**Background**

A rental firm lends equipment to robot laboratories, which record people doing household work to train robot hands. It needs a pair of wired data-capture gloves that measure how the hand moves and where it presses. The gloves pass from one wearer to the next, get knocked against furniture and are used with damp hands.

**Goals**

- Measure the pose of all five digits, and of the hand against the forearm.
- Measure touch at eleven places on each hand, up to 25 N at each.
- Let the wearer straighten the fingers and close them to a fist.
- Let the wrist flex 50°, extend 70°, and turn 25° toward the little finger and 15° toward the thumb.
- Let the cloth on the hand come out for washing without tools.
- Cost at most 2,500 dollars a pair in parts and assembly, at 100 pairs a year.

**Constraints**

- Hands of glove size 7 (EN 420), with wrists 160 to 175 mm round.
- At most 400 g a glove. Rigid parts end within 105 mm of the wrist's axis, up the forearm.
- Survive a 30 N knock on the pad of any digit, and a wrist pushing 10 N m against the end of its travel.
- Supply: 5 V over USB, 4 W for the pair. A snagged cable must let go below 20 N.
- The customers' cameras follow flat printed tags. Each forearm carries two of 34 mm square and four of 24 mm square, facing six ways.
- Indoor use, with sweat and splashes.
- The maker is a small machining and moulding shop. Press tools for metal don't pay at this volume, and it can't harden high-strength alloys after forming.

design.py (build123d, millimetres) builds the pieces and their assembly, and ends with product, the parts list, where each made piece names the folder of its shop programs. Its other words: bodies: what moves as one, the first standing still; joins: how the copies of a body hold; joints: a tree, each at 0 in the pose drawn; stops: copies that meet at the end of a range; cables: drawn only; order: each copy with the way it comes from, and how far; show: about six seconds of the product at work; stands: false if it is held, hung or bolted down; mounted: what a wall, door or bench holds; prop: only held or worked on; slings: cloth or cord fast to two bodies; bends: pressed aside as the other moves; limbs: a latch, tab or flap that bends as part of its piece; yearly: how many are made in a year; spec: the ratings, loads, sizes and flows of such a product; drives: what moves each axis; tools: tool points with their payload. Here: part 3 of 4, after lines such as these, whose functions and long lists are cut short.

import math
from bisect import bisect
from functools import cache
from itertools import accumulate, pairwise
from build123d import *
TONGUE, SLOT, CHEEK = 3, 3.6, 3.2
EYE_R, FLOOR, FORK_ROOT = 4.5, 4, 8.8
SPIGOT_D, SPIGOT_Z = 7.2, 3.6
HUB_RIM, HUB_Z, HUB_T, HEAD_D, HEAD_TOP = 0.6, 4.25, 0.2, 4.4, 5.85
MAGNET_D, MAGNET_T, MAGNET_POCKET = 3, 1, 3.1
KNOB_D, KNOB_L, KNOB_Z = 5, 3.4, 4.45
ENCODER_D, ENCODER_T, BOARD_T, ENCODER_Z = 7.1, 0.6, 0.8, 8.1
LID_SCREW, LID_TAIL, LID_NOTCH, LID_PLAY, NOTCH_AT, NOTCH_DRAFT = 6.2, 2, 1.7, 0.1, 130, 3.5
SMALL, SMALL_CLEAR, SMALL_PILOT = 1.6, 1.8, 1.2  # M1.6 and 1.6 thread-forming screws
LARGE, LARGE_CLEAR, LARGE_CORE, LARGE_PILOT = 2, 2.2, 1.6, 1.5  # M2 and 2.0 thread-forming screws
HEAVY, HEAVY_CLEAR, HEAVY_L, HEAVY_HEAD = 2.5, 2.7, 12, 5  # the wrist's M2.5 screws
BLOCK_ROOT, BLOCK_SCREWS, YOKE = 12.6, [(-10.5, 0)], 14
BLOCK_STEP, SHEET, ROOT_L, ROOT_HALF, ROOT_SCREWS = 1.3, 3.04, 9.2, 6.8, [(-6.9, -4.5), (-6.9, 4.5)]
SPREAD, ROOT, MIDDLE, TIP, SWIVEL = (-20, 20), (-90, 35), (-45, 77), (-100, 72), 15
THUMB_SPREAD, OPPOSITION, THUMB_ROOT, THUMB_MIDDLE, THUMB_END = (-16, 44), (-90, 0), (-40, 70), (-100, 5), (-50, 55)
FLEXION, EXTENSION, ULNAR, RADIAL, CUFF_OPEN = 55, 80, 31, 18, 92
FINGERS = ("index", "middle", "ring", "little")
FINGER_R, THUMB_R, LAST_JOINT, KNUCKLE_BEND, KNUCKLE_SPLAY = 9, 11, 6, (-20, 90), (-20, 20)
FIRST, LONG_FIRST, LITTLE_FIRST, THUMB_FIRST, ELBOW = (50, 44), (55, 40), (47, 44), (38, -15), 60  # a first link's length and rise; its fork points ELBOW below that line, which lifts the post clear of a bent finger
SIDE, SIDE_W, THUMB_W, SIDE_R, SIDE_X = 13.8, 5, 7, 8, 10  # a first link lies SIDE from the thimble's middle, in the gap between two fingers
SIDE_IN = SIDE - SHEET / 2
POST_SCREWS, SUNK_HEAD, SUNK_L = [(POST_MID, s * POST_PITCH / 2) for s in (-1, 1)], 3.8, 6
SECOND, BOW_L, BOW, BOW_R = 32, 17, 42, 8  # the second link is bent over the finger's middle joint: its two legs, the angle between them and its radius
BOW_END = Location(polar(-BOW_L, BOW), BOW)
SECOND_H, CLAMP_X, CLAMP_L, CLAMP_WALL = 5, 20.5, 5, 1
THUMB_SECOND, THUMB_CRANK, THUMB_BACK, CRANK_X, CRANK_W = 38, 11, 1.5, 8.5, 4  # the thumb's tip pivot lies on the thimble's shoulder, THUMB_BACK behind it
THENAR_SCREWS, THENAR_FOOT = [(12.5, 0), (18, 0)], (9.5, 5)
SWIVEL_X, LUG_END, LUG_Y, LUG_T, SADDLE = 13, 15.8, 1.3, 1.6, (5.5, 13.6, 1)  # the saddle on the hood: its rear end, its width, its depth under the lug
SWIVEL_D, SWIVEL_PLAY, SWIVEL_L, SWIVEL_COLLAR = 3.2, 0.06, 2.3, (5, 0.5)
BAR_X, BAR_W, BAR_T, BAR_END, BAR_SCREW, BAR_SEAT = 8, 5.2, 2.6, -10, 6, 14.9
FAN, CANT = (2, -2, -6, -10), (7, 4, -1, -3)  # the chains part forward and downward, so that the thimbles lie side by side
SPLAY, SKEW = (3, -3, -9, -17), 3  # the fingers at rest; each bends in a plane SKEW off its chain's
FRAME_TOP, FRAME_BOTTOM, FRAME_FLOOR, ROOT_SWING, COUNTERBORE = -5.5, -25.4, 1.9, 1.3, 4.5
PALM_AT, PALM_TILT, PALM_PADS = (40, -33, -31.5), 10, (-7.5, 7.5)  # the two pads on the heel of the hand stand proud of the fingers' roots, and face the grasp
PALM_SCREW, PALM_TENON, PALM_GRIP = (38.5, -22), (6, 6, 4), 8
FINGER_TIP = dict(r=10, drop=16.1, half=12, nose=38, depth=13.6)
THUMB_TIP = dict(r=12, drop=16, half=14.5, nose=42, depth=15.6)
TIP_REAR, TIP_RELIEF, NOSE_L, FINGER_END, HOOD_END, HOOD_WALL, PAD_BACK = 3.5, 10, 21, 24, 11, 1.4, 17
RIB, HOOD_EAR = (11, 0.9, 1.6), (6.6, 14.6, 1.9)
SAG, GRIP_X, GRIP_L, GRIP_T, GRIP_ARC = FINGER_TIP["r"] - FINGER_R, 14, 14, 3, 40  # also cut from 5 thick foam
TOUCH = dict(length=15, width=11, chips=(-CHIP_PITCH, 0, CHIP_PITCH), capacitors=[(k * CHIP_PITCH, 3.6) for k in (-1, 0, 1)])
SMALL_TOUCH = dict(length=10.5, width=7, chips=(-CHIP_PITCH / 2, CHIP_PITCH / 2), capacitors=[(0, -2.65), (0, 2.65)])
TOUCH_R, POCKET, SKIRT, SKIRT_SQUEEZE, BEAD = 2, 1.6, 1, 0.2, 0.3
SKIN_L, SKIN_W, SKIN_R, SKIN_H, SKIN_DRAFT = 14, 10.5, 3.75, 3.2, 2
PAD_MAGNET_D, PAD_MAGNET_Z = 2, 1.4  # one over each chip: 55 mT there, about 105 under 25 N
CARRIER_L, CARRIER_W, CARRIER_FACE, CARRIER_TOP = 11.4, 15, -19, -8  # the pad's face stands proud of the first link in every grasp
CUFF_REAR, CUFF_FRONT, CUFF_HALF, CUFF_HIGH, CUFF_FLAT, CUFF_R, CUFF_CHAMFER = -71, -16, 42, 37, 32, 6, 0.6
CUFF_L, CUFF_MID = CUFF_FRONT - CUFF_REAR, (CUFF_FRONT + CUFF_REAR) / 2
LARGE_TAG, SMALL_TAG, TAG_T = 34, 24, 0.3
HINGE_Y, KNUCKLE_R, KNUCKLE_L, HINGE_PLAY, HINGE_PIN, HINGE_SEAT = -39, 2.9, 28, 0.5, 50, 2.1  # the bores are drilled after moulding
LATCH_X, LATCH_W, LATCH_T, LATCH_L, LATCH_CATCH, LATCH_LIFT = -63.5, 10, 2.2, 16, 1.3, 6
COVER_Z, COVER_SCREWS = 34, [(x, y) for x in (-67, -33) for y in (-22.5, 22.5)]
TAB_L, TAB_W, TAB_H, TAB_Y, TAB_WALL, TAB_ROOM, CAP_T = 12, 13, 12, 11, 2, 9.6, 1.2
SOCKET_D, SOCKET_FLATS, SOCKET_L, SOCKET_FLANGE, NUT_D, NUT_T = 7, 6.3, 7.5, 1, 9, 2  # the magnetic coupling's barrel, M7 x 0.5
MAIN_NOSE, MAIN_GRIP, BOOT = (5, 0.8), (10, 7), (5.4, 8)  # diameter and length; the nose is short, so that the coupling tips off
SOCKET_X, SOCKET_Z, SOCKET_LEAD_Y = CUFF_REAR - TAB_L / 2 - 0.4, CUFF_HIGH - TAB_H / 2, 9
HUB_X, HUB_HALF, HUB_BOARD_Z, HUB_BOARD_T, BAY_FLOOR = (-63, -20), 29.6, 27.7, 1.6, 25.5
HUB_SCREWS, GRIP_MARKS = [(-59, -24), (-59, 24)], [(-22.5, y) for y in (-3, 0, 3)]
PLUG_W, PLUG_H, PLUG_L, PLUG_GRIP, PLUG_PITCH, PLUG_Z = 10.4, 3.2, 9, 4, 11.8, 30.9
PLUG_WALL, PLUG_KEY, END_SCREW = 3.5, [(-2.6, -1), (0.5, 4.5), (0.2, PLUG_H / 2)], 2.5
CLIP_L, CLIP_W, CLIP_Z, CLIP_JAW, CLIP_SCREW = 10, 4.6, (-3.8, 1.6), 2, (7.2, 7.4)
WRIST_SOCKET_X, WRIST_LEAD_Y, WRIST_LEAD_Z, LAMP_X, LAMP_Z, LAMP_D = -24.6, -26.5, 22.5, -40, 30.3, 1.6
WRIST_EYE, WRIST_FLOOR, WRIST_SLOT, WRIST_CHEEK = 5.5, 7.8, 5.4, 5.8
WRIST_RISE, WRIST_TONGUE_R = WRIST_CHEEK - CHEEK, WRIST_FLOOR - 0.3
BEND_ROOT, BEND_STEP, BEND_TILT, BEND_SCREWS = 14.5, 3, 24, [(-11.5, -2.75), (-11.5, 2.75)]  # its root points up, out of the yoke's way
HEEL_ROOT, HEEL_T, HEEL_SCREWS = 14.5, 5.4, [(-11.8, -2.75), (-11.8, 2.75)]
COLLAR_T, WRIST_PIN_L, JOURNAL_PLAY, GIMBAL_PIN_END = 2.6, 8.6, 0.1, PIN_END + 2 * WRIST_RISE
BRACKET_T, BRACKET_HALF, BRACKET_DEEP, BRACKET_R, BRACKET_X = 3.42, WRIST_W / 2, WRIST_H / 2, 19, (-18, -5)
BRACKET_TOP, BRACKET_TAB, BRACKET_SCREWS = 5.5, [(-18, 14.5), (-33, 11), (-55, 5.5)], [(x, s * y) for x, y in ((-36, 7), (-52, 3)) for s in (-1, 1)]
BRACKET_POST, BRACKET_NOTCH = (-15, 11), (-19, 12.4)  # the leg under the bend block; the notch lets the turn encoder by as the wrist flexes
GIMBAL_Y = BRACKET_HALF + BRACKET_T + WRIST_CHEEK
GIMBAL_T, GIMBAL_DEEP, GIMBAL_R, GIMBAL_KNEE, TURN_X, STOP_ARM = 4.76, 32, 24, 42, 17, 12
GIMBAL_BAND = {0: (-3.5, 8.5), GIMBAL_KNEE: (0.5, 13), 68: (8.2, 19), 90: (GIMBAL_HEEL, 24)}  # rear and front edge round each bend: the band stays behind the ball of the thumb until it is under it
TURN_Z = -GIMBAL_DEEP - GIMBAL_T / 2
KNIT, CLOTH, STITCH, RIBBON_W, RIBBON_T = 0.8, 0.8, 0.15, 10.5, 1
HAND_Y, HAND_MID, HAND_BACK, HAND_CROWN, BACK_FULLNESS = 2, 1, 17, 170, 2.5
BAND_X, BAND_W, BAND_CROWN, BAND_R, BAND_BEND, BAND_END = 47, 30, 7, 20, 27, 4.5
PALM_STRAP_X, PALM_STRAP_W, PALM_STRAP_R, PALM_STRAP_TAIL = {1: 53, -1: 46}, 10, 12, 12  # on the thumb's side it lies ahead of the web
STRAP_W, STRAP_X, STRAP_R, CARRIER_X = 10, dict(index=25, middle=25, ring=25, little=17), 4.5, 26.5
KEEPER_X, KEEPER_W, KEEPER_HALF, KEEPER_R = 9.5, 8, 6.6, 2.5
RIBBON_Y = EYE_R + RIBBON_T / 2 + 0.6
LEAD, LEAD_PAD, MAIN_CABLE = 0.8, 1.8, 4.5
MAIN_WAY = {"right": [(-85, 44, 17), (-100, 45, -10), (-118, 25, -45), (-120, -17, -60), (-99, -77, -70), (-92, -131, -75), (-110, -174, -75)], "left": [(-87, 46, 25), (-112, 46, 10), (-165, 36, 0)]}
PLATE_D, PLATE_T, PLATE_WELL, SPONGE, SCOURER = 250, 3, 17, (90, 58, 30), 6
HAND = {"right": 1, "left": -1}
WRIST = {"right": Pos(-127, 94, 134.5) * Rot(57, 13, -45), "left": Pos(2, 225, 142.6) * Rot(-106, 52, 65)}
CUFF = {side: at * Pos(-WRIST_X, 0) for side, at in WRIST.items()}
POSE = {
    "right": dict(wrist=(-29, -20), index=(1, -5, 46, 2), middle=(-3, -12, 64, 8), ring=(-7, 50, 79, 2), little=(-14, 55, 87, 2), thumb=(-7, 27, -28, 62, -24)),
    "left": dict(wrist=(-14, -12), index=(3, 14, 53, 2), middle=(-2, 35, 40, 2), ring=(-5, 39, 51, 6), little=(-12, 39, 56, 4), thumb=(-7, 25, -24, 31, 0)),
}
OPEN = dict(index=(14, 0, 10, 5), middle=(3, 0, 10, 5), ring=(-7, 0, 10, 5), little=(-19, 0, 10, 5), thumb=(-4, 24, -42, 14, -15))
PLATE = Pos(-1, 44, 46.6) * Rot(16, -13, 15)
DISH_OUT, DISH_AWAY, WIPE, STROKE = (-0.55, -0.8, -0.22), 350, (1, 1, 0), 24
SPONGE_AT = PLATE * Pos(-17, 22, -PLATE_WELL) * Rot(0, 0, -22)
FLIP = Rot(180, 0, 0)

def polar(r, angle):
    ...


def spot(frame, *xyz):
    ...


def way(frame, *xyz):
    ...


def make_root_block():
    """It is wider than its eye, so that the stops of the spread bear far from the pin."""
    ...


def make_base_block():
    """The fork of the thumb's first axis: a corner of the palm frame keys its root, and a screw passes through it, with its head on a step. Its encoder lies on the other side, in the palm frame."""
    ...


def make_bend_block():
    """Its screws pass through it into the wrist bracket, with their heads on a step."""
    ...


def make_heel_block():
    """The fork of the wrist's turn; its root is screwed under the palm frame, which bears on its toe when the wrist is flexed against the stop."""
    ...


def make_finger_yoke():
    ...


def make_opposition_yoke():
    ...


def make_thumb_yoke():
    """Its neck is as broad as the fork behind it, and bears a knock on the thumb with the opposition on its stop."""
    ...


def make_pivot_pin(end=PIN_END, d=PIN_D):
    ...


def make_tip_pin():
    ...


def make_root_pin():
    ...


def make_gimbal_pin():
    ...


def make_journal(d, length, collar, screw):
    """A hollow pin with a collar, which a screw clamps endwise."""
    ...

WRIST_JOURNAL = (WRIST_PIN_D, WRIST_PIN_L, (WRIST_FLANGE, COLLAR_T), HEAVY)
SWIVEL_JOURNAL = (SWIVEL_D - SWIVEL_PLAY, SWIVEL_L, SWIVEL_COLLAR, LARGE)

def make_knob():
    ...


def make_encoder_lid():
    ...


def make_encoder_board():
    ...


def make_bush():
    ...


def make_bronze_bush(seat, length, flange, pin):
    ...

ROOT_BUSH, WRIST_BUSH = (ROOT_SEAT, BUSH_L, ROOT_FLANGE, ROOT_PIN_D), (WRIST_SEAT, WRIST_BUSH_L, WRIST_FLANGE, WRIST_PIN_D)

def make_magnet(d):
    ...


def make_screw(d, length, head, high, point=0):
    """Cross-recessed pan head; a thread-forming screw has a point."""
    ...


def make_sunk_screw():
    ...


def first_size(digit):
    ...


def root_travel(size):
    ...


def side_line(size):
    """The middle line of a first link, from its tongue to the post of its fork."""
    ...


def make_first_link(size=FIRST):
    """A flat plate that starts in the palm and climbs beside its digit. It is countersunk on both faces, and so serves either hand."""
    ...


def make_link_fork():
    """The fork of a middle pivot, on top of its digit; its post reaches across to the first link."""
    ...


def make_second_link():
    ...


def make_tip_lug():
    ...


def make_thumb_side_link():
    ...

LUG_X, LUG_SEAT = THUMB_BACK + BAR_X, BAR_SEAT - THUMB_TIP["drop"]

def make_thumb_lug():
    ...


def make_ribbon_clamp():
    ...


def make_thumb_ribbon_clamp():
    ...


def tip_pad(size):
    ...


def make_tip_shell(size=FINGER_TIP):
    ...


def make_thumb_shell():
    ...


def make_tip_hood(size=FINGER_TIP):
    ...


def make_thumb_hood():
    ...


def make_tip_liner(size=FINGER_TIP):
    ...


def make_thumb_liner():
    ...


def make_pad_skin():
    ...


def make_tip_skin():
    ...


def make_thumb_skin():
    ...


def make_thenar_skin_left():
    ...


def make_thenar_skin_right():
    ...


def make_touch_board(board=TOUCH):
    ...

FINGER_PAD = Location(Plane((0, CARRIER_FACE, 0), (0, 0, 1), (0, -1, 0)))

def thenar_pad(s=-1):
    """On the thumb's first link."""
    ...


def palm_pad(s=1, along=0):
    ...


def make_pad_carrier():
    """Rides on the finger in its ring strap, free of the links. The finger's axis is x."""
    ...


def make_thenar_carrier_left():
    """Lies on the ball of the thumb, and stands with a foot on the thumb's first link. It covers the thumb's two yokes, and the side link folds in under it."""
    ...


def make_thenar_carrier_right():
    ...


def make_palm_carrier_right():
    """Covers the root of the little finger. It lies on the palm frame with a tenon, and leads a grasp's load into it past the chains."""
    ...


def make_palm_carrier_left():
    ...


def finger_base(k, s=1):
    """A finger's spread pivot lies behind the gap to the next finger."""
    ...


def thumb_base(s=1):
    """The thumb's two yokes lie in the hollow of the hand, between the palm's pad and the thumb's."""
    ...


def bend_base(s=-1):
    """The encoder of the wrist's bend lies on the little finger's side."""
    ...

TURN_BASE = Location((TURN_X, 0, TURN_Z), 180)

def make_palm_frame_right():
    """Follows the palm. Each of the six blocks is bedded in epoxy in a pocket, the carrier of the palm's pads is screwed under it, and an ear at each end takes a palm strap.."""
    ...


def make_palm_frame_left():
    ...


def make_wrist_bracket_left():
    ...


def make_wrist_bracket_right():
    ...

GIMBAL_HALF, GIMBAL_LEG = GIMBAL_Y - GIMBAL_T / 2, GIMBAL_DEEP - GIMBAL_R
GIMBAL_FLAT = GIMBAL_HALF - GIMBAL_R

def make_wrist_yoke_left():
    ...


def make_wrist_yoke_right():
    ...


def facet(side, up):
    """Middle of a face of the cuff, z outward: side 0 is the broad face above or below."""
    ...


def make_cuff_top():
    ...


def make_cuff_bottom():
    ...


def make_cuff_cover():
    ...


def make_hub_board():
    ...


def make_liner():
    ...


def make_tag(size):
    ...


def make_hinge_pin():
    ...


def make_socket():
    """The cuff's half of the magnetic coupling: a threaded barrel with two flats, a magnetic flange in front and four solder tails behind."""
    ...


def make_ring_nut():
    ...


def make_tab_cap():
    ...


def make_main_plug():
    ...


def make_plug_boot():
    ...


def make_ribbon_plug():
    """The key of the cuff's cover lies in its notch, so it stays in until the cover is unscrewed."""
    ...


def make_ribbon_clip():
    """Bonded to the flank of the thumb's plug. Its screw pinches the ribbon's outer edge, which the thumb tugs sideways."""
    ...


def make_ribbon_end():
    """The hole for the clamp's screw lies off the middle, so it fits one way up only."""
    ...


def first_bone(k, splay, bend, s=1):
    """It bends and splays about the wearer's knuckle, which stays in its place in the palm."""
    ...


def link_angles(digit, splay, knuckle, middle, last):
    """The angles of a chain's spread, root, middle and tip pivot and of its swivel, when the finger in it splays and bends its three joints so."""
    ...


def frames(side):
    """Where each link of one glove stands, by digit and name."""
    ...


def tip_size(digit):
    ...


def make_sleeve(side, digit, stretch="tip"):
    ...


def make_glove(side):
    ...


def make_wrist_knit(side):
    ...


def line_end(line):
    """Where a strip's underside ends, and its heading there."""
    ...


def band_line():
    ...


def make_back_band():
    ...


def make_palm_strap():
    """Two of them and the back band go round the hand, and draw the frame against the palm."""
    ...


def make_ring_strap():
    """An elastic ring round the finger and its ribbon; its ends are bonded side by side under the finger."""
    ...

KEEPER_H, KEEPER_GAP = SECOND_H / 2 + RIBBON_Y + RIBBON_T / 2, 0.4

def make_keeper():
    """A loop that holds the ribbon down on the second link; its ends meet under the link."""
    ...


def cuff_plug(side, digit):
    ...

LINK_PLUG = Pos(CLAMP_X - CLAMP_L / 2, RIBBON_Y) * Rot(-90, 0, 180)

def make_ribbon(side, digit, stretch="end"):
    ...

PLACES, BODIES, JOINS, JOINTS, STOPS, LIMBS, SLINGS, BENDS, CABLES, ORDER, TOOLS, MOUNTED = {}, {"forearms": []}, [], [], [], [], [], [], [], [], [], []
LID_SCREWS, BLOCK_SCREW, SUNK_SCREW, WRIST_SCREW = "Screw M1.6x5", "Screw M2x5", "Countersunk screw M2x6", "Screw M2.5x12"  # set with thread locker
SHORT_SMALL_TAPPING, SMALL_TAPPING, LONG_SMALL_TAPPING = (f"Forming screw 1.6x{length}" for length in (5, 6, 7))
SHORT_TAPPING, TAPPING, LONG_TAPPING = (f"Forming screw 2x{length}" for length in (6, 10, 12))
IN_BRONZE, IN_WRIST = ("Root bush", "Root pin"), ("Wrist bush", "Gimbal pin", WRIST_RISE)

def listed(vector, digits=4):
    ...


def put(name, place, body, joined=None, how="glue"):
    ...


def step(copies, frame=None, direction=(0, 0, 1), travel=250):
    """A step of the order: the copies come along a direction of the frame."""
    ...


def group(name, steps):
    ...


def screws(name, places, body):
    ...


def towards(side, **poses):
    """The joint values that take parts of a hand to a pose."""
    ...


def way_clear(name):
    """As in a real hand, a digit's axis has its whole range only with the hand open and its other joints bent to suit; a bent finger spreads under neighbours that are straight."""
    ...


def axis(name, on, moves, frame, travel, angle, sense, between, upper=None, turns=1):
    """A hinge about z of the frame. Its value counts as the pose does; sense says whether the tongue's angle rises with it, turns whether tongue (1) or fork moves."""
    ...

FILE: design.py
def pivot(name, frame, up, fork, tongue, bush="Bush", pin="Pivot pin", rise=0):
    """Bushes, pin, magnet and encoder of one measured axis. Fork and tongue: a copy and its body; up: the lid's side."""
    # While the pin is pressed, a forked 0.3 shim under the tongue centres it and leads the force into the cheek; the press has a depth stop.
    sides, knob = [frame * turn * Pos(0, 0, rise) for turn in (Location(), FLIP)[::up]], pin == "Tip pin"
    top, steps = sides[0], [step(put(bush, side * Pos(0, 0, SPIGOT_Z), fork[1], fork[0], "press"), side, travel=20) for side in sides]
    pin = put(pin, top, tongue[1], tongue[0], "press")
    steps += [step(pin, top), step(put("Diametral magnet", top * Pos(0, 0, HEAD_TOP - MAGNET_T), tongue[1], pin), top)]
    if knob:
        steps.append(step(put("Knob", top * Pos(0, 0, -KNOB_Z - KNOB_L / 2), tongue[1], pin, "press"), top * FLIP))
    lid = put("Encoder lid", top, fork[1])
    board = put("Encoder board", top * Pos(0, 0, ENCODER_Z) * FLIP, fork[1], lid)
    return steps + [step(group(f"{name} encoder", [step(lid), step(board, top * FLIP, travel=20)]), top), screws(LID_SCREWS, [top * Pos(-LID_SCREW, 0, CHEEK + LID_TAIL)], fork[1])]


def pad(skin, frame, body, carrier):
    """Magnets and touch board are set into the skin with neutral-curing (alkoxy) silicone adhesive. Its bead, backed by the board, snaps under the pocket's rim, in a bed of the same adhesive."""
    cushion, (piece, size) = put(skin, frame, body, carrier, "snap"), ("Pad board", SMALL_TOUCH) if skin == "Pad skin" else ("Touch board", TOUCH)
    magnets = [put("Axial magnet", frame * Pos(x, 0, PAD_MAGNET_Z), body, cushion) for x in size["chips"]]
    board = put(piece, frame * Pos(0, 0, -POCKET), body, cushion)
    return step(group(cushion.lower(), [step(cushion), step(magnets, frame * FLIP, travel=20), step(board, frame * FLIP, travel=20)]), frame)


def cable(*runs, d=LEAD):
    """Runs of a cable: the body, a frame on it, and points in that frame."""
    bodies, points = zip(*((body, spot(frame, *xyz)) for body, frame, *places in runs for xyz in places))
    chords = [(b - a).normalized() for a, b in zip(points, points[1:])]
    ways = [(a + b).normalized() for a, b in zip(chords[:1] + chords, chords + chords[-1:])]
    CABLES.append({"d": d, "finish": "black rubber", "through": [[body, listed(point, 2), listed(heading, 3)] for body, point, heading in zip(bodies, points, ways)]})


def notch(body, fork, up, side, leaving=False):
    """The run between an encoder's pads and the slot in its lid on the fork's +y (side 1) or -y side, where silicone seals it and takes the pull."""
    run = [polar(r, side * NOTCH_AT) + (0, 0, up * (ENCODER_Z + LEAD / 2)) for r in (EYE_R + 0.6, EYE_R - 0.6, LEAD_PAD)]
    return body, fork, *(run[::-1] if leaving else run)


def grooved(body, face, mouth, y=0, leaving=False):
    """The run between the mouth of a groove and the pads on the back of a touch board; it is bonded in with the board."""
    run = [(math.copysign(x, -mouth), y, -POCKET - LEAD / 2) for x in (abs(mouth), abs(mouth) - 1, LEAD_PAD)]
    return body, face, *(run[::-1] if leaving else run)


def thimble_rim(body, cap, size, side):
    """The run from the top of a thimble to its pad, bonded behind the rim, where the next thimble can't reach it."""
    rim = [polar(size["r"] + 0.7, angle) for angle in (35, 10, -15, -40, -65)]
    return body, cap, *((TIP_REAR - 0.6 + max(0, -p.Y - 3) * 0.52, side * p.X, p.Y) for p in rim)


def finger_leads(side, k, forks, bodies):
    """Each lead has a loop of slack beside the pivot that it crosses, within the width of the finger. It is bonded to the hollow edge of the first link, out of the grasp's way."""
    s, digit = HAND[side], FINGERS[k]
    first, second, cap = (frames(side)[digit, link] for link in ("first", "second", "cap"))
    hand, root, one, two, tip, thimble = bodies
    nose, line = CLAMP_X + CLAMP_L / 2, side_line(first_size(digit))
    handed = lambda body, frame, *points: (body, frame, *((x, y, s * z) for x, y, z in points))
    cable((two, second, (nose, RIBBON_Y, 3), (nose + 1.4, RIBBON_Y + 1, 4), (nose + 4, 9.5, 7)), (tip, forks[3], (1, -9.5, 10), (-5.5, -9, 8)), notch(tip, forks[3], 1, -1))
    cable(notch(tip, forks[3], 1, 1, True), (tip, forks[3], (-3.6, 5.4, 10.4)), (thimble, cap, (1.6, -9.6, 8.6)), thimble_rim(thimble, cap, FINGER_TIP, -1), grooved(thimble, cap * tip_pad(FINGER_TIP), 13.4))
    under = [(CLAMP_X - 2, -3.3, 2), (CLAMP_X - 4, -3.3, -2)] * (s < 0)
    cable((two, second, (nose, RIBBON_Y, 4.2), (nose + 1.3, RIBBON_Y - 1, 4.4), (nose + 1, 1.6, 4.4), (nose - 2.5, 0, 4.4), *under), handed(two, second, (12, -0.5, 2.4), (2, 0, 2)),
          handed(two, second * BOW_END, (KEEPER_X + 4.5, 0, 2.4), (KEEPER_X - 3.2, 0.6, 4.8), (KEEPER_X - 5, 3, 6.6)), handed(one, forks[2], (3, 6, 9), (-0.5, 8.5, 9), (-4, 7, 8.7)), notch(one, forks[2], s, 1))
    inward = lambda *points: (root, forks[1], *((x, y, -s * z) for x, y, z in points))
    edge = [line @ t + (line % t).rotate(Axis.Z, 90) * (SIDE_W + LEAD) / 2 + (0, 0, SIDE) for t in (i / 16 for i in range(13, 0, -1))]
    cable(notch(one, forks[2], s, -1, True), handed(one, forks[2], (-6.5, -6, 9.6), (-11, -8.5, 11.4)), handed(one, first, *edge, (SIDE_X - 1, 4.5, 8)),
          inward((5.5, 3, 11), (1, 3.5, 13.5), (-4, 5, 13.5), (-5, 5.5, 10)), notch(root, forks[1], -s, 1))  # the root's loop arches over the lid's top, between it and the palm
    beside = (hand, forks[0], (EYE_R, s * (EYE_R + 1.3), -ENCODER_Z))
    cable(notch(root, forks[1], -s, -1, True), inward((-3, -7, 9.5), (-5, -10, 7)), beside, (hand, forks[0], (-2.6, s * (EYE_R + 1.3), -ENCODER_Z)), notch(hand, forks[0], -1, s))
    if digit == "little":
        far, near = (frames(side)["hand"] * palm_pad(s, along) for along in PALM_PADS)
        cable(beside, (hand, near, (2, -s * 8.5, -3), (-6, -s * 6.8, -2), (-9, -s * 3, -1.4)), grooved(hand, near, CARRIER_W / 2 + 0.5))
        cable((hand, near, (LEAD_PAD, 0, -POCKET - LEAD / 2)), grooved(hand, far, CARRIER_W / 2))


def thumb_leads(side, forks, bodies, touch):
    s = HAND[side]
    base, yoke, first, second, cap = (frames(side)["thumb", link] for link in ("base", "yoke", "first", "second", "cap"))
    hand, ball, root, one, two, tip = bodies
    nose, handed = CLAMP_X + CLAMP_L / 2, lambda body, frame, *points: (body, frame, *((x, y, s * z) for x, y, z in points))
    cable((two, second, (nose, RIBBON_Y, 3.5), (nose + 6, RIBBON_Y + 0.4, 4.5)), notch(two, forks[4], -1, 1))
    cable(notch(two, forks[4], -1, -1, True), (two, forks[4], (-6.5, -4.5, -7), (-5, -8, -1)), (tip, cap, (0.5, -11, 7.4)), thimble_rim(tip, cap, THUMB_TIP, -1), grooved(tip, cap * tip_pad(THUMB_TIP), 17.4))
    cable((two, second, (nose, RIBBON_Y, s * 2), (nose + 1.4, RIBBON_Y - 1, s * 2), (nose + 1, 1, s * 2), (nose - 3, -1, s * 2.5), (CRANK_X + 5, -2.8, s * 4), (CRANK_X - 1, -2.6, s * 7)),
          handed(one, forks[3], (6.4, -1, 9.5), (4.5, 5, 9.5), (0, 8, 9), (-3.8, 6.6, 8.6)), notch(one, forks[3], s, 1))
    cable(notch(one, forks[3], s, -1, True), handed(one, forks[3], (-5, -5.2, 6.5), (-6.5, -5, 1), (-7.5, -5, -9)), handed(one, first, (26, -4, 2.4), (21, -4, 0.5), (11, -4, 0.5), (6, -3.4, -2), (5, -0.5, -7), (6, 1, -11.5)),
          grooved(one, touch, 14, s * LEAD / 2))
    cable(grooved(one, touch, 14, s * -LEAD / 2, True), handed(one, first, (6, 5, -12.5)), handed(root, forks[2], (2, 7, -8.5), (-5.5, 7, -9)), notch(root, forks[2], -s, 1))
    cable(notch(root, forks[2], -s, -1, True), handed(root, yoke, (8, -8.5, 6), (5, -8, 9)), handed(ball, forks[1], (1.5, -6, 9), (-4, -6.5, 8.5)), notch(ball, forks[1], s, -1))
    cable(notch(ball, forks[1], s, 1, True), handed(ball, base, (7.5, 9, -4), (5.5, 7, -2)), handed(hand, forks[0], (1, 7, -4), (-3.5, 6.5, -6.5)), notch(hand, forks[0], -s, 1))


def wrist_leads(s, cuff, at, yoke, forks, bodies):
    """From under the hub to the cuff's hinge, so that the cuff can open; then bonded along the bracket, if the encoder lies on its other side, and along the yoke's front edge."""
    (lid, gimbal, hand), face, (bend, heel) = bodies, BRACKET_X[0] - 0.5, (fork * Pos(0, 0, WRIST_RISE) for fork in forks)
    ulnar = lambda body, frame, *points: (body, frame, *((x, -s * y, z) for x, y, z in points))
    turn = [polar(BRACKET_R + out * LEAD, angle) + (BRACKET_HALF - BRACKET_R, BRACKET_DEEP - BRACKET_R) for angle, out in ((0, 1), (27, 1), (54, 1), (76, -1))]  # it climbs over the tab's fillet
    under = [(face, -p.X, -p.Y) for p in turn] + [(BRACKET_NOTCH[0] - 1, y, 0.5 - BRACKET_DEEP) for y in (-14, -7, 7, 14)] + [(face, p.X, -p.Y) for p in turn[::-1]] + [(face, BRACKET_HALF + BRACKET_T, -1)]
    cable((lid, cuff, (WRIST_SOCKET_X, WRIST_LEAD_Y + 2.8, HUB_BOARD_Z - 1), (WRIST_SOCKET_X + 0.6, WRIST_LEAD_Y + 0.2, BAY_FLOOR + 0.4), (CUFF_FRONT - 5.5, WRIST_LEAD_Y, WRIST_LEAD_Z + 0.3),
           (CUFF_FRONT - 1.5, WRIST_LEAD_Y, WRIST_LEAD_Z), (CUFF_FRONT + 1.2, -29.5, 19.5), (CUFF_FRONT + LEAD, -36, 9)),
          ("forearms", at, (face - 3.5, HINGE_Y, 3), *under * (s < 0)), ulnar("forearms", at, (face + 2, GIMBAL_Y + 2, 3), (-13, GIMBAL_Y + 7, 6), (-6, GIMBAL_Y + 11, 6.4)), notch("forearms", bend, 1, s))
    edge = [(GIMBAL_BAND[a][1] + (GIMBAL_BAND[b][1] - GIMBAL_BAND[a][1]) * t + LEAD, GIMBAL_FLAT + p.X, -GIMBAL_LEG - p.Y)
            for a, b in pairwise(GIMBAL_BAND) for t in (0.1, 0.5, 0.85) for p in [polar(GIMBAL_R + GIMBAL_T / 2, a + (b - a) * t)]]
    cable(notch("forearms", bend, 1, -s, True), ulnar("forearms", bend, (-4, 8, 7), (1, 10, 2)), ulnar(gimbal, yoke, (8.5, GIMBAL_Y + 3.2, -6), *edge, (25.5, 15, TURN_Z + 4)), (hand, heel, (-3.5, s * 9.5, 7)), notch(hand, heel, 1, s))


def fingertip(side, digit, body):
    """Shell, hood, liner and pad of a digit, as a group."""
    kind, size, cap = "Thumb" if digit == "thumb" else "Tip", tip_size(digit), frames(side)[digit, "cap"]
    shell = put(f"{kind} shell", cap, body)
    hood = put(f"{kind} hood", cap, body, shell)
    lined = group(f"{side} {digit} hood", [step(hood), step(put(f"{kind} liner", cap * Pos(GRIP_X, 0, size["r"] - GRIP_T), body, hood), cap * FLIP)])
    steps = [step(shell), step(lined, cap), pad(f"{kind} skin", cap * tip_pad(size), body, shell)]
    if digit == "thumb":
        steps.append(screws(SHORT_SMALL_TAPPING, [cap * Pos(*HOOD_EAR[:2], CAP_T)], body))
    TOOLS.append({"on": shell, "at": listed(spot(cap * tip_pad(size), 0, 0, SKIN_H), 1), "payload_kg": 2.5})  # the pad's 25 N, which the finger bears and not the links
    return shell, hood, group(f"{side} {digit} thimble", steps)


def ribbon_end(side, digit, body):
    """The clamp on a second link and the ribbon's end in it."""
    second, thumb = frames(side)[digit, "second"], digit == "thumb"
    at = second * Pos(CLAMP_X, 0)
    clamp, end = put("Thumb ribbon clamp" if thumb else "Ribbon clamp", at, body), put("Ribbon end", second * LINK_PLUG, body)
    held = screws(SHORT_SMALL_TAPPING, [at * Location((0, RIBBON_Y + PLUG_H / 2 + CLAMP_WALL, -END_SCREW), (-90, 0, 0))], body)
    seat = at * Pos(0, 0, THUMB_CRANK + TONGUE / 2 if thumb else SHEET / 2)
    return end, [step(group(f"{side} {digit} ribbon clamp", [step(clamp), step(end, second, (-1, 0, 0)), held]), second, (0, 1, 0)), screws(LONG_SMALL_TAPPING, [seat], body)]


def link_fork(name, eye, up, link, body):
    """The fork on a first link, which lies on the side up of it. Returns the fork with its body, and the group of the two."""
    at = eye if up > 0 else eye * FLIP
    knee = put("Link fork", at, body)
    return (knee, body), group(f"{name} first link", [step(knee), step(link, at), screws(SUNK_SCREW, [at * Pos(x, y, SIDE_IN + SHEET) for x, y in POST_SCREWS], body)])


def ring(side, k, hand):
    """The ring strap and its pad ride on the finger, not on the links; the knit bends both ways at the wearer's knuckle. The little finger is too short for a pad."""
    s, digit = HAND[side], FINGERS[k]
    name, at, (splay, bent, *_), x = f"{side} {digit}", frames(side)[digit, "knuckle"], POSE[side][digit], STRAP_X[digit]
    knuckle, body = f"{name} knuckle", f"{name} phalanx"
    sleeve, back = (put(f"{side.capitalize()} {digit} {piece}", frames(side)["hand"], on) for piece, on in (("root sleeve", body), ("back ribbon", knuckle)))
    strap = put("Ring strap", at * Location((x, FINGER_R + RIBBON_T), (-90, 0, 0)), body, sleeve)
    across = way(frames(side)["hand"] * first_bone(k, FAN[k] + SKEW, 0, s), 0, 1)
    for joint, on, moves, about, travel, angle in (("knuckle", hand, knuckle, across, KNUCKLE_BEND, bent), ("splay", knuckle, body, way(at, 0, s), KNUCKLE_SPLAY, splay - FAN[k])):
        JOINTS.append({"name": f"{name} {joint}", "type": "hinge", "on": on, "moves": moves, "at": listed(at.position), "axis": listed(about, 6), "range": [end - angle for end in travel],
                       "after": way_clear(f"{name} {joint}"), "flexes": sleeve, "holds_by": "load", "lifted": True})
    steps = [{"put": [strap], "in_place": "opened"}]
    if digit != "little":
        seat = at * Pos(CARRIER_X, 0) * Rot(0, 90 - 90 * s, 0)
        carrier = put("Pad carrier", seat, body, strap)
        padded = group(f"{name} pad", [step(carrier), pad("Pad skin", seat * FINGER_PAD, body, carrier)])
        past_thimble = {"put": [padded], "path": [listed(way(at, -1, -1) * 7), listed(way(at, -1, -4) * 80)]}
        steps.append(past_thimble if POSE[side][digit][2] > 70 else step(padded, at, (0, -1, 0), 9))
        hem = [(x + STRAP_W / 2 + LEAD / 2, p.Y, -s * p.X) for p in (polar(FINGER_R + 0.5, angle) for angle in (40, 15, -10, -30))]
        cable((body, at, (hem[0][0], FINGER_R + RIBBON_T / 2, -s * RIBBON_W / 2), *hem, (hem[0][0] - 1, CARRIER_TOP, -s * 8.2), (CARRIER_X + 1, -11.6, -s * 8.4)), grooved(body, seat * FINGER_PAD, CARRIER_W / 2))
    return sleeve, back, strap, body, steps


def finger(side, k, hand):
    """One finger's chain from its root block to its thimble. Returns its group and what the cloth is fast to."""
    s, f, digit = HAND[side], frames(side), FINGERS[k]
    name, (spread, root, middle, tip, swivel) = f"{side} {digit}", link_angles(digit, *POSE[side][digit])
    yoke, first, eye, second, end = (f[digit, link] for link in ("yoke", "first", "eye", "second", "tip"))
    forks = [f["hand"] * finger_base(k, s), yoke * Pos(YOKE, 0) * Rot(90, 0, 0), eye, end * Rot(0, 0, 180)]
    bodies = [hand, *(f"{name} {link}" for link in ("yoke", "first link", "second link", "tip", "thimble"))]
    pieces = ("Root block", "Finger yoke", dict(middle="Long first link", little="Little link").get(digit, "First link"), "Second link", "Tip lug")
    links = [(put(piece, place, body), body) for piece, place, body in zip(pieces, (forks[0], yoke, first * Pos(0, 0, s * SIDE), second, forks[3]), bodies)]
    knee, forked = link_fork(name, eye, s, *links[2])
    copies, collar = [copy for copy, _ in links], f[digit, "cap"] * Pos(SWIVEL_X, 0, FINGER_TIP["drop"] - LUG_Y + SWIVEL_L)
    shell, hood, thimble = fingertip(side, digit, bodies[5])
    axis(f"{name} spread", *bodies[:2], forks[0], SPREAD, s * spread, s, copies[:2])
    axis(f"{name} root", *bodies[1:3], forks[1], root_travel(first_size(digit)), -root, -1, copies[1:3])
    axis(f"{name} middle", *bodies[2:4], forks[2], MIDDLE, ELBOW + BOW - first_size(digit)[1] - middle, -1, [knee[0], copies[3]])
    axis(f"{name} tip", *bodies[3:5], forks[3], TIP, tip, 1, copies[3:], turns=-1)
    axis(f"{name} swivel", *bodies[4:], collar, (-SWIVEL, SWIVEL), s * swivel, s, [copies[4], hood])
    outer = group(f"{name} outer links", [step(copies[3]), step(copies[4], end, (1, 0, 0)), *pivot(f"{name} tip", forks[3], 1, links[4], links[3], pin="Tip pin"),
                                          step(thimble, end, (1, 0, 0)), step(put("Swivel pin", collar, bodies[5]), collar), screws(SHORT_TAPPING, [collar], bodies[5])])
    steps = [step(copies[0]), step(copies[1], forks[0], (1, 0, 0)), *pivot(f"{name} spread", forks[0], -1, *links[:2], *IN_BRONZE),
             step(forked, forks[1], (1, 0, 0)), *pivot(f"{name} root", forks[1], -s, *links[1:3], *IN_BRONZE),
             step(outer, forks[2], (1, 0, 0)), *pivot(f"{name} middle", forks[2], s, knee, links[3], *IN_BRONZE)]
    plug, more = ribbon_end(side, digit, bodies[3])
    finger_leads(side, k, forks, bodies)
    sleeve, back, strap, phalanx, straps = ring(side, k, hand)
    straps.append({"put": [put("Keeper", second * BOW_END * Location((KEEPER_X, (KEEPER_H - SECOND_H) / 2), (-90, 0, 0)), bodies[3], copies[3])], "in_place": "opened"})
    among = lambda body, *names: [copy for copy in BODIES[body] if copy.startswith(names)]
    return dict(group=group(name, steps + more), arm=[copies[2], knee[0], *among(bodies[2], SUNK_SCREW) * (digit == "index")], pad=among(phalanx, "Pad"),
                seat=forks[0], sleeve=sleeve, back=back, strap=strap, phalanx=phalanx, shell=shell, plug=plug, straps=straps, bodies=[*bodies[:4], bodies[5]], links=copies)


def thumb(side, hand):
    s, f, name = HAND[side], frames(side), f"{side} thumb"
    spread, opposition, root, middle, tip = POSE[side]["thumb"]
    base, yoke, first, second, end = (f["thumb", link] for link in ("base", "yoke", "first", "second", "tip"))
    across = Pos(YOKE, 0) * Rot(-s * 90, 0, 0)
    forks = [f["hand"] * thumb_base(s), base * across, yoke * across, f["thumb", "eye"], second * Pos(THUMB_SECOND, 0, THUMB_CRANK)]
    bodies, seat = [hand, *(f"{name} {link}" for link in ("base", "yoke", "first link", "second link", "tip"))], forks[0] if s > 0 else forks[0] * FLIP
    pieces = ("Base block", "Thumb yoke", "Opposition yoke", "Thumb link", "Thumb side link", "Thumb lug")
    links = [(put(piece, place, body), body) for piece, place, body in zip(pieces, (seat, base, yoke, first, second, end), bodies)]
    copies, steps = [copy for copy, _ in links], [step(links[0][0])]
    knee, forked = link_fork(name, forks[3], -s, *links[3])
    axes = [("spread", THUMB_SPREAD, spread, 1, -s), ("opposition", OPPOSITION, -opposition, -1, s), ("root", THUMB_ROOT, -root, -1, -s), ("middle", THUMB_MIDDLE, -middle, -1, s), ("tip", THUMB_END, -tip, -1, -1)]
    for i, (joint, travel, angle, sense, up) in enumerate(axes):
        holder = knee if joint == "middle" else links[i]
        axis(f"{name} {joint}", *bodies[i:i + 2], forks[i], travel, angle, sense, [holder[0], copies[i + 1]])
        steps += [step(forked if joint == "root" else copies[i + 1], forks[i], polar(1, angle / 2)), *pivot(f"{name} {joint}", forks[i], up, holder, links[i + 1], *IN_BRONZE * (joint != "tip"))]
    shell, _, thimble = fingertip(side, "thumb", bodies[5])
    steps += [step(thimble, end, (0, -1, 0)), screws(SMALL_TAPPING, [end * Location((LUG_X, LUG_SEAT + BAR_T, z * BAR_SCREW), (-90, 0, 0)) for z in (-1, 1)], bodies[5])]
    carrier, face = put(f"Thenar carrier {side}", first, bodies[3]), first if s < 0 else first * FLIP
    touch = first * thenar_pad(s)
    plug, more = ribbon_end(side, "thumb", bodies[4])
    steps += [*more, step(group(f"{name} ball pad", [step(carrier), pad(f"Thenar skin {side}", touch, bodies[3], carrier)]), face),
              screws(LONG_SMALL_TAPPING, [face * Pos(x, -s * y, -TONGUE / 2) * FLIP for x, y in THENAR_SCREWS], bodies[3])]
    thumb_leads(side, forks, bodies, touch)
    return dict(group=group(name, steps), seat=seat, sleeve=put(f"{side.capitalize()} thumb root sleeve", f["hand"], bodies[3]), shell=shell, plug=plug, straps=[], bodies=bodies, links=copies)


def cuff(side):
    """The clamshell with its hub. The lower half sits fast on the forearm."""
    colour, at, lid = "Blue" if side == "right" else "Grey", CUFF[side], f"{side} cuff top"
    bottom, top, cover = put(f"{colour} cuff bottom", at, "forearms"), put(f"{colour} cuff top", at, lid), put(f"{colour} cuff cover", at, lid)
    MOUNTED.append(bottom)  # the forearm holds it by the foam liner, and nothing is bolted
    JOINTS.append({"name": f"{side} cuff", "type": "hinge", "on": "forearms", "moves": lid, "at": listed(spot(at, 0, HINGE_Y)), "axis": listed(way(at, 1), 6), "range": [0, CUFF_OPEN],
                   "after": {f"{side} latch": LATCH_LIFT}, "holds_by": [top, bottom], "lifted": True})
    LIMBS.append({"name": f"{side} latch", "of": top, "box": [[LATCH_X - LATCH_W / 2 - 0.2, CUFF_HALF - 2 * LATCH_T, -LATCH_L - 6], [LATCH_X + LATCH_W / 2 + 0.2, CUFF_HALF + 0.5, -0.2]],
                  "at": listed(spot(at, LATCH_X, CUFF_HALF - LATCH_T / 2)), "axis": listed(way(at, 1), 6), "range": [0, LATCH_LIFT]})
    tag = lambda side, up, body, on: step(put("Small tag" if side else "Large tag", at * facet(side, up) * Pos(0, 0, -TAG_T), body, on), at * facet(side, up))
    socket, grip = at * Location((SOCKET_X, TAB_Y + TAB_W / 2, SOCKET_Z), (-90, 0, 0)), put("Liner", at * Pos(CUFF_MID, 0), "forearms", bottom)
    held, mouth = put("Socket", socket, lid), socket * Pos(0, 0, SOCKET_FLANGE)
    plug = put("Cable plug", mouth, lid, held, "press")  # magnets hold it, and let go at a straight pull of 10 N on the cable; pulled sideways, it tips off sooner
    covered = group(f"{side} cuff cover", [step(cover), tag(0, 1, lid, cover), step(held, socket), step(put("Ring nut", socket * Pos(0, 0, -TAB_WALL), lid), socket * FLIP),
                                           step(put("Tab cap", socket * Pos(0, 0, -TAB_W), lid, cover), socket * FLIP)])
    hub, plugs = put("Hub board", at * Pos(0, 0, HUB_BOARD_Z), lid), {digit: put("Ribbon plug", at * cuff_plug(side, digit), lid) for digit in ("thumb", *FINGERS)}
    clip = at * cuff_plug(side, "thumb") * Rot(90 - 90 * HAND[side], 0, 0)
    clipped = group(f"{side} ribbon clip", [step(put("Blue ribbon clip" if side == "right" else "Black ribbon clip", clip, lid, plugs["thumb"])), screws(SHORT_SMALL_TAPPING, [clip * Pos(*CLIP_SCREW, CLIP_Z[1])], lid)])
    upper = group(f"{side} upper cuff", [
        step(top), tag(-1, 1, lid, top), tag(1, 1, lid, top), step(hub, at), screws(SHORT_TAPPING, [at * Pos(x, y, HUB_BOARD_Z + HUB_BOARD_T) for x, y in HUB_SCREWS], lid),
        step(list(plugs.values()), at, (1, 0, 0)), step(covered, at), screws(LONG_TAPPING, [at * Pos(x, y, CUFF_HIGH - 1.4) for x, y in COVER_SCREWS], lid),
        step(put("Liner", at * Pos(CUFF_MID, 0) * FLIP, lid, top), at * FLIP), step(clipped, clip, (0, 1, 0))])
    first = [step(bottom), *(tag(side, -1, "forearms", bottom) for side in (-1, 0, 1))]
    last = [step(grip, at), {"put": [upper], "turn": {"at": listed(spot(at, 0, HINGE_Y)), "axis": listed(way(at, 1), 6), "angle": 30}, "from": listed(way(at, 0, 0, 1)), "travel": 250},
            step(put("Hinge pin", at * Location((CUFF_MID - HINGE_PIN / 2, HINGE_Y, 0), (0, 90, 0)), "forearms", bottom), at, (-1, 0, 0)),
            step([plug, put("Plug boot", mouth * Pos(0, 0, MAIN_GRIP[1]), lid)], socket)]
    cable((lid, socket, (0, 0, -SOCKET_L - 2), (2, 0, -SOCKET_L - 3)), (lid, at, (SOCKET_X + TAB_ROOM / 2, SOCKET_LEAD_Y, SOCKET_Z), (CUFF_REAR + 1, SOCKET_LEAD_Y, SOCKET_Z), (HUB_X[0] - 2, SOCKET_LEAD_Y, SOCKET_Z),
          (HUB_X[0] + 1.5, SOCKET_LEAD_Y, HUB_BOARD_Z + HUB_BOARD_T + 1)), d=1.6)
    cable((lid, mouth, *((0, 0, MAIN_GRIP[1] + z) for z in (0, BOOT[1], BOOT[1] + 2))), ("forearms", at, *MAIN_WAY[side]), d=MAIN_CABLE)
    return dict(first=first, last=last, liner=grip, plugs=plugs, lid=lid)


def wrist(side, lid, hand):
    """The gimbal from its bracket to the block under the heel of the hand. Returns that block, the bracket with its block, the yoke, the plain pin and the group."""
    s, f, at, gimbal, (bend, turn) = HAND[side], frames(side), WRIST[side], f"{side} gimbal", POSE[side]["wrist"]
    bend_at, turn_at, inward = at * bend_base(s), f["hand"] * TURN_BASE, Rot(s * 90, 0, 0)
    eye, collar = at * Pos(0, s * GIMBAL_HALF) * inward, at * Pos(0, s * (BRACKET_HALF + BRACKET_T)) * inward
    bracket, yoke = put(f"Wrist bracket {side}", at, "forearms"), put(f"Wrist yoke {side}", f["gimbal"], gimbal)
    block, heel = put("Bend block", bend_at, "forearms", bracket), put("Heel block", turn_at, hand)  # the first is bonded while the two pins line it up
    axis(f"{side} wrist bend", "forearms", gimbal, bend_at, (-EXTENSION, FLEXION), bend, 1, [block, yoke], [bracket, yoke], turns=-s)
    axis(f"{side} wrist turn", gimbal, hand, turn_at, (s * ULNAR, -s * RADIAL), -s * turn, -s, [yoke, heel], turns=-1)
    wrist_leads(s, CUFF[side], at, f["gimbal"], (bend_at, turn_at), (lid, gimbal, hand))
    pin = put("Wrist pin", collar, "forearms")
    return heel, bracket, block, yoke, pin, group(f"{side} wrist", [
        step(yoke), step(put("Wrist bush", eye, gimbal, yoke, "press"), eye, travel=20), step(pin, eye, travel=20),
        step(heel, turn_at, (-1, 0, 0)), *pivot(f"{side} wrist turn", turn_at, 1, (heel, hand), (yoke, gimbal), *IN_WRIST),
        step(block, bend_at, (-1, 0, 0)), *pivot(f"{side} wrist bend", bend_at, 1, (block, "forearms"), (yoke, gimbal), *IN_WRIST),
        step(bracket, at, (-1, 0, 0)), screws(WRIST_SCREW, [collar * Pos(0, 0, -WRIST_PIN_L) * FLIP], "forearms"),
        screws(WRIST_SCREW, [bend_at * Pos(x, y, WRIST_CHEEK - BEND_STEP) for x, y in BEND_SCREWS], "forearms")])

def glove(side):
    s, f, at, hand = HAND[side], frames(side), WRIST[side], f"{side} hand"
    shell = cuff(side)
    heel, bracket, block, yoke, pin, gimbal = wrist(side, shell["lid"], hand)
    frame = put(f"Palm frame {side}", f["hand"], hand)
    digits = {digit: finger(side, k, hand) for k, digit in enumerate(FINGERS)} | {"thumb": thumb(side, hand)}
    JOINS.extend([block, frame, "glue"] for block in (heel, *(chain["links"][0] for chain in digits.values())))
    palm = [step(frame)]
    for digit in FINGERS[::-1]:
        seat = digits[digit]["seat"]
        palm += [{"put": [digits[digit]["group"]], "path": [listed(way(seat, 1) * 16), listed(way(seat, 4, s) * 200)]}, screws(BLOCK_SCREW, [seat * FLIP * Pos(x, y, CHEEK + FRAME_FLOOR) for x, y in ROOT_SCREWS], hand)]
    carrier = put(f"Palm carrier {side}", f["hand"], hand)
    padded = group(f"{side} palm pads", [step(carrier), *(pad("Pad skin", f["hand"] * palm_pad(s, along), hand, carrier) for along in PALM_PADS)])
    palm += [step(padded, f["hand"] * FLIP), screws(TAPPING, [f["hand"] * Pos(PALM_SCREW[0], s * PALM_SCREW[1], FRAME_BOTTOM + PALM_GRIP)], hand)]
    turn, seat = f["hand"] * TURN_BASE, digits["thumb"]["seat"]
    palm += [step(digits["thumb"]["group"], seat), screws(TAPPING, [seat * Pos(x, y, CHEEK - BLOCK_STEP) for x, y in BLOCK_SCREWS], hand),
             step(gimbal, turn, (1, 0, 0)), screws(WRIST_SCREW, [turn * Pos(x, y, WRIST_CHEEK - HEEL_T + HEAVY_L) for x, y in HEEL_SCREWS], hand)]
    steps = [*shell["first"], step(group(f"{side} linkage", palm), at, (1, 0, 0)), screws(TAPPING, [at * Pos(x, y, -BRACKET_DEEP) for x, y in BRACKET_SCREWS], "forearms"), shell["last"][0]]

    # The ribbons are elastic, have copper cores woven in, are tacked to the band where they fork, and slide under the keeper
    # What is glued to the knit is only kept in place by peelable tape
    # Nothing is sewn to the knit: with the palm straps undone it draws out from under band and ribbons, and out of the rings and thimbles, to be washed.
    title = side.capitalize()
    body, knit = put(f"{title} glove", f["hand"], hand, frame), put(f"{title} wrist knit", f["hand"], "forearms", shell["liner"])
    crown, (end, heading) = f["hand"] * Pos(0, s * HAND_Y, HAND_BACK + RIBBON_T), line_end(band_line())
    band = put("Back band", crown * Pos(BAND_X, 0), hand)
    straps = [put("Palm strap", crown * Location((x, 0), 90 - 90 * s * out) * Location((0, end.X, end.Y), (heading, 0, 0)) * Pos(0, -STITCH), hand, band, "sew") for out, x in PALM_STRAP_X.items()]
    JOINS.extend([[knit, body, "sew"], *([strap, frame, "tie"] for strap in straps)])
    SLINGS.append([knit, "forearms", hand])
    cloth, ribbons = [body, knit], []
    for digit, chain in digits.items():
        (first, second, tip), root = chain["bodies"][-3:], chain["sleeve"]
        sleeve, ribbon = put(f"{title} {digit} sleeve", f["hand"], second), put(f"{title} {digit} ribbon", f["hand"], first, chain["plug"])
        cloth += [root, sleeve]
        if digit == "thumb":
            JOINS.extend([[root, body, "sew"], [sleeve, root, "sew"], [sleeve, chain["shell"], "glue"], [ribbon, shell["plugs"][digit], "glue"]])
            SLINGS.extend([[root, hand, second], [sleeve, first, tip], [ribbon, shell["lid"], second]])
            BENDS.extend([ribbon, copy] for copy in (bracket, yoke, pin))  # its slack lies over the gimbal
            ribbons.append([ribbon])
        else:
            phalanx = chain["phalanx"]
            loop, back = put(f"{title} {digit} ribbon loop", f["hand"], hand, shell["plugs"][digit]), chain["back"]
            cloth.append(put(f"{title} {digit} tip sleeve", f["hand"], tip, chain["shell"]))
            JOINS.extend([[sleeve, cloth[-1], "sew"], [sleeve, chain["strap"], "glue"], [back, chain["strap"], "sew"], [ribbon, band, "sew"]])
            SLINGS.extend([[root, hand, phalanx], [sleeve, phalanx, tip], [loop, shell["lid"], hand], [back, hand, phalanx], [ribbon, hand, second]])
            k = FINGERS.index(digit)
            BENDS.extend([back, copy] for copy in chain["arm"])
            BENDS.extend([soft, chain["links"][2]] for soft in (root, chain["strap"]))  # a link fills the gap between two fingers, and dents the cloth of one that splays
            if k < 2:  # the next finger presses the ribbon aside as the two close up
                BENDS.extend([ribbon, copy] for copy in digits[FINGERS[k + 1]]["pad"][:2])
            else:
                BENDS.extend([soft, digits[FINGERS[k - 1]]["links"][2]] for soft in (ribbon, root, sleeve, chain["strap"]))
            BENDS.extend([ribbon, copy] for copy in chain["pad"] if k)
            BENDS.extend([ribbon, copy] for copy in digits["ring"]["pad"][:2] if digit == "little")  # bent, the little finger spreads under the ring finger's pad
            BENDS.extend([loop, copy] for copy in (bracket, block) if (side, digit) == ("right", "little"))  # its slack lies over the wrist's encoder
            ribbons.append([ribbon, loop, back])
    steps += [{"put": cloth, "in_place": "threaded"}, *shell["last"][1:], *({"put": ribbon, "in_place": "threaded"} for ribbon in ribbons), step(band, f["hand"]), {"put": straps, "in_place": "threaded"},
              *(each for chain in digits.values() for each in chain["straps"])]
    return group(f"{side} glove", steps)


GLOVES = [glove(side) for side in HAND]
DISH, WIPER = put("Plate", PLATE, "dish"), [put("Sponge", SPONGE_AT, "sponge"), put("Scouring layer", SPONGE_AT * Pos(0, 0, SPONGE[2] - SCOURER), "sponge")]
JOINTS += [{"name": "dish", "type": "slide", "on": "left hand", "moves": "dish", "at": listed(PLATE.position), "axis": listed(way(PLATE, *DISH_OUT), 6), "range": [0, DISH_AWAY], "loose": True},
           {"name": "sponge", "type": "slide", "on": "dish", "moves": "sponge", "at": listed(SPONGE_AT.position), "axis": listed(way(SPONGE_AT, *WIPE), 6), "range": [0, STROKE], "loose": True}]
ORDER += [step(GLOVES[0]), step(GLOVES[1], CUFF["left"], (-1, 0, 0)), step(group("dish", [step(DISH), step(WIPER, PLATE)]), PLATE, DISH_OUT, DISH_AWAY)]

HOME = towards("right", **POSE["right"]) | towards("left", **POSE["left"]) | {"sponge": 0}
SCRUB = towards("right", wrist=(-27, -10), index=(3, -3, 40, 2), middle=(-3, -10, 62, 8), ring=(-8, 46, 79, 2), little=(-17, 51, 84, 4), thumb=(-11, 28, -34, 66, -22)) | {"sponge": STROKE}
LIFT = towards("right", wrist=(-48, -18), index=(3, -2, 30, 6), middle=(-4, -3, 46, 8), ring=(-9, 40, 72, 6), little=(-17, 44, 78, 6))
WIDE = towards("right", **OPEN) | towards("left", ring=(-9, 20, 20, 5), little=(-20, 15, 15, 5))
PINCH = towards("right", wrist=(-58, -20), index=(3, 35, 40, 15), middle=(-6, 36, 44, 16), ring=(-11, 44, 54, 20), little=(-17, 50, 58, 24), thumb=(-8, 50, -31, 50, -21)) | towards("left", wrist=(-17, -7))
SHOW = [{"move": move, "seconds": seconds} for move, seconds in ((SCRUB, 0.6), (HOME, 0.6), (SCRUB, 0.6), (HOME, 0.6), (LIFT, 0.6), (WIDE, 1), (PINCH, 1.2), (HOME | LIFT, 0.8), (HOME, 0.5))]


def copies(name, piece):
    return [place * piece for place in PLACES[name]]


if __name__ == "__main__":
    assembly = Compound(children=[
        *copies("Blue cuff bottom", make_cuff_bottom()),  # Blue cuff bottom
        *copies("Blue cuff top", make_cuff_top()),  # Blue cuff top
        *copies("Blue cuff cover", make_cuff_cover()),  # Blue cuff cover
        *copies("Grey cuff bottom", make_cuff_bottom()),  # Grey cuff bottom
        *copies("Grey cuff top", make_cuff_top()),  # Grey cuff top
        *copies("Grey cuff cover", make_cuff_cover()),  # Grey cuff cover
        *copies("Tab cap", make_tab_cap()),  # Tab cap
        *copies("Liner", make_liner()),  # Liner
        *copies("Tip liner", make_tip_liner()),  # Tip liner
        *copies("Thumb liner", make_thumb_liner()),  # Thumb liner
        *copies("Large tag", make_tag(LARGE_TAG)),  # Large tag
        *copies("Small tag", make_tag(SMALL_TAG)),  # Small tag
        *copies("Hub board", make_hub_board()),  # Hub board
        *copies("Wrist bracket right", make_wrist_bracket_right()),  # Wrist bracket right
        *copies("Wrist bracket left", make_wrist_bracket_left()),  # Wrist bracket left
        *copies("Wrist yoke right", make_wrist_yoke_right()),  # Wrist yoke right
        *copies("Wrist yoke left", make_wrist_yoke_left()),  # Wrist yoke left
        *copies("Second link", make_second_link()),  # Second link
        *copies("Root block", make_root_block()),  # Root block
        *copies("Base block", make_base_block()),  # Base block
        *copies("Bend block", make_bend_block()),  # Bend block
        *copies("Heel block", make_heel_block()),  # Heel block
        *copies("Finger yoke", make_finger_yoke()),  # Finger yoke
        *copies("Opposition yoke", make_opposition_yoke()),  # Opposition yoke
        *copies("Thumb yoke", make_thumb_yoke()),  # Thumb yoke
        *copies("First link", make_first_link()),  # First link
        *copies("Long first link", make_first_link(LONG_FIRST)),  # Long first link
        *copies("Little link", make_first_link(LITTLE_FIRST)),  # Little link
        *copies("Link fork", make_link_fork()),  # Link fork
        *copies("Tip lug", make_tip_lug()),  # Tip lug
        *copies("Thumb link", make_first_link(THUMB_FIRST)),  # Thumb link
        *copies("Thumb side link", make_thumb_side_link()),  # Thumb side link
        *copies("Thumb lug", make_thumb_lug()),  # Thumb lug
        *copies("Pivot pin", make_pivot_pin()),  # Pivot pin
        *copies("Tip pin", make_tip_pin()),  # Tip pin
        *copies("Root pin", make_root_pin()),  # Root pin
        *copies("Gimbal pin", make_gimbal_pin()),  # Gimbal pin
        *copies("Knob", make_knob()),  # Knob
        *copies("Wrist pin", make_journal(*WRIST_JOURNAL)),  # Wrist pin
        *copies("Swivel pin", make_journal(*SWIVEL_JOURNAL)),  # Swivel pin
        *copies("Root bush", make_bronze_bush(*ROOT_BUSH)),  # Root bush
        *copies("Wrist bush", make_bronze_bush(*WRIST_BUSH)),  # Wrist bush
        *copies("Encoder lid", make_encoder_lid()),  # Encoder lid
        *copies("Encoder board", make_encoder_board()),  # Encoder board
        *copies("Touch board", make_touch_board()),  # Touch board
        *copies("Pad board", make_touch_board(SMALL_TOUCH)),  # Pad board
        *copies("Palm frame right", make_palm_frame_right()),  # Palm frame right
        *copies("Thenar carrier right", make_thenar_carrier_right()),  # Thenar carrier right
        *copies("Thenar skin right", make_thenar_skin_right()),  # Thenar skin right
        *copies("Palm frame left", make_palm_frame_left()),  # Palm frame left
        *copies("Thenar carrier left", make_thenar_carrier_left()),  # Thenar carrier left
        *copies("Thenar skin left", make_thenar_skin_left()),  # Thenar skin left
        *copies("Palm carrier right", make_palm_carrier_right()),  # Palm carrier right
        *copies("Palm carrier left", make_palm_carrier_left()),  # Palm carrier left
        *copies("Tip shell", make_tip_shell()),  # Tip shell
        *copies("Tip hood", make_tip_hood()),  # Tip hood
        *copies("Thumb shell", make_thumb_shell()),  # Thumb shell
        *copies("Thumb hood", make_thumb_hood()),  # Thumb hood
        *copies("Pad carrier", make_pad_carrier()),  # Pad carrier
        *copies("Ribbon clamp", make_ribbon_clamp()),  # Ribbon clamp
        *copies("Thumb ribbon clamp", make_thumb_ribbon_clamp()),  # Thumb ribbon clamp
        *copies("Blue ribbon clip", make_ribbon_clip()),  # Blue ribbon clip
        *copies("Black ribbon clip", make_ribbon_clip()),  # Black ribbon clip
        *copies("Tip skin", make_tip_skin()),  # Tip skin
        *copies("Thumb skin", make_thumb_skin()),  # Thumb skin
        *copies("Pad skin", make_pad_skin()),  # Pad skin
        *copies("Back band", make_back_band()),  # Back band
        *copies("Palm strap", make_palm_strap()),  # Palm strap
        *copies("Ring strap", make_ring_strap()),  # Ring strap
        *copies("Keeper", make_keeper()),  # Keeper
        *copies("Bush", make_bush()),  # Bush
        *copies("Diametral magnet", make_magnet(MAGNET_D)),  # Diametral magnet
        *copies("Axial magnet", make_magnet(PAD_MAGNET_D)),  # Axial magnet
        *copies("Hinge pin", make_hinge_pin()),  # Hinge pin
        *copies("Screw M1.6x5", make_screw(SMALL, 5, 3.2, 1.3)),  # Screw M1.6x5
        *copies("Screw M2x5", make_screw(LARGE, 5, 4, 1.6)),  # Screw M2x5
        *copies("Countersunk screw M2x6", make_sunk_screw()),  # Countersunk screw M2x6
        *copies("Screw M2.5x12", make_screw(HEAVY, HEAVY_L, HEAVY_HEAD, 2.1)),  # Screw M2.5x12
        *copies("Forming screw 1.6x5", make_screw(SMALL, 5, 3, 1.33, 1.28)),  # Forming screw 1.6x5
        *copies("Forming screw 1.6x6", make_screw(SMALL, 6, 3, 1.33, 1.28)),  # Forming screw 1.6x6
        *copies("Forming screw 1.6x7", make_screw(SMALL, 7, 3, 1.33, 1.28)),  # Forming screw 1.6x7
        *copies("Forming screw 2x6", make_screw(LARGE, 6, 3.8, 1.66, 1.6)),  # Forming screw 2x6
        *copies("Forming screw 2x10", make_screw(LARGE, 10, 3.8, 1.66, 1.6)),  # Forming screw 2x10
        *copies("Forming screw 2x12", make_screw(LARGE, 12, 3.8, 1.66, 1.6)),  # Forming screw 2x12
        *copies("Socket", make_socket()),  # Socket
        *copies("Ring nut", make_ring_nut()),  # Ring nut
        *copies("Cable plug", make_main_plug()),  # Cable plug
        *copies("Plug boot", make_plug_boot()),  # Plug boot
        *copies("Ribbon plug", make_ribbon_plug()),  # Ribbon plug
        *copies("Ribbon end", make_ribbon_end()),  # Ribbon end
        *copies("Right glove", make_glove("right")),  # Right glove
        *copies("Right wrist knit", make_wrist_knit("right")),  # Right wrist knit
        *copies("Right thumb sleeve", make_sleeve("right", "thumb")),  # Right thumb sleeve
        *copies("Right index sleeve", make_sleeve("right", "index", "middle")),  # Right index sleeve
        *copies("Right index tip sleeve", make_sleeve("right", "index")),  # Right index tip sleeve
        *copies("Right middle sleeve", make_sleeve("right", "middle", "middle")),  # Right middle sleeve
        *copies("Right middle tip sleeve", make_sleeve("right", "middle")),  # Right middle tip sleeve
        *copies("Right ring sleeve", make_sleeve("right", "ring", "middle")),  # Right ring sleeve
        *copies("Right ring tip sleeve", make_sleeve("right", "ring")),  # Right ring tip sleeve
        *copies("Right little sleeve", make_sleeve("right", "little", "middle")),  # Right little sleeve
        *copies("Right little tip sleeve", make_sleeve("right", "little")),  # Right little tip sleeve
        *copies("Right thumb root sleeve", make_sleeve("right", "thumb", "root")),  # Right thumb root sleeve
        *copies("Right index root sleeve", make_sleeve("right", "index", "root")),  # Right index root sleeve
        *copies("Right middle root sleeve", make_sleeve("right", "middle", "root")),  # Right middle root sleeve
        *copies("Right ring root sleeve", make_sleeve("right", "ring", "root")),  # Right ring root sleeve
        *copies("Right little root sleeve", make_sleeve("right", "little", "root")),  # Right little root sleeve
        *copies("Right thumb ribbon", make_ribbon("right", "thumb")),  # Right thumb ribbon
        *copies("Right index ribbon", make_ribbon("right", "index")),  # Right index ribbon
        *copies("Right index back ribbon", make_ribbon("right", "index", "back")),  # Right index back ribbon
        *copies("Right index ribbon loop", make_ribbon("right", "index", "wrist")),  # Right index ribbon loop
        *copies("Right middle ribbon", make_ribbon("right", "middle")),  # Right middle ribbon
        *copies("Right middle back ribbon", make_ribbon("right", "middle", "back")),  # Right middle back ribbon
        *copies("Right middle ribbon loop", make_ribbon("right", "middle", "wrist")),  # Right middle ribbon loop
        *copies("Right ring ribbon", make_ribbon("right", "ring")),  # Right ring ribbon
        *copies("Right ring back ribbon", make_ribbon("right", "ring", "back")),  # Right ring back ribbon
        *copies("Right ring ribbon loop", make_ribbon("right", "ring", "wrist")),  # Right ring ribbon loop
        *copies("Right little ribbon", make_ribbon("right", "little")),  # Right little ribbon
        *copies("Right little back ribbon", make_ribbon("right", "little", "back")),  # Right little back ribbon
        *copies("Right little ribbon loop", make_ribbon("right", "little", "wrist")),  # Right little ribbon loop
        *copies("Left glove", make_glove("left")),  # Left glove
        *copies("Left wrist knit", make_wrist_knit("left")),  # Left wrist knit
        *copies("Left thumb sleeve", make_sleeve("left", "thumb")),  # Left thumb sleeve
        *copies("Left index sleeve", make_sleeve("left", "index", "middle")),  # Left index sleeve
        *copies("Left index tip sleeve", make_sleeve("left", "index")),  # Left index tip sleeve
        *copies("Left middle sleeve", make_sleeve("left", "middle", "middle")),  # Left middle sleeve
        *copies("Left middle tip sleeve", make_sleeve("left", "middle")),  # Left middle tip sleeve
        *copies("Left ring sleeve", make_sleeve("left", "ring", "middle")),  # Left ring sleeve
        *copies("Left ring tip sleeve", make_sleeve("left", "ring")),  # Left ring tip sleeve
        *copies("Left little sleeve", make_sleeve("left", "little", "middle")),  # Left little sleeve
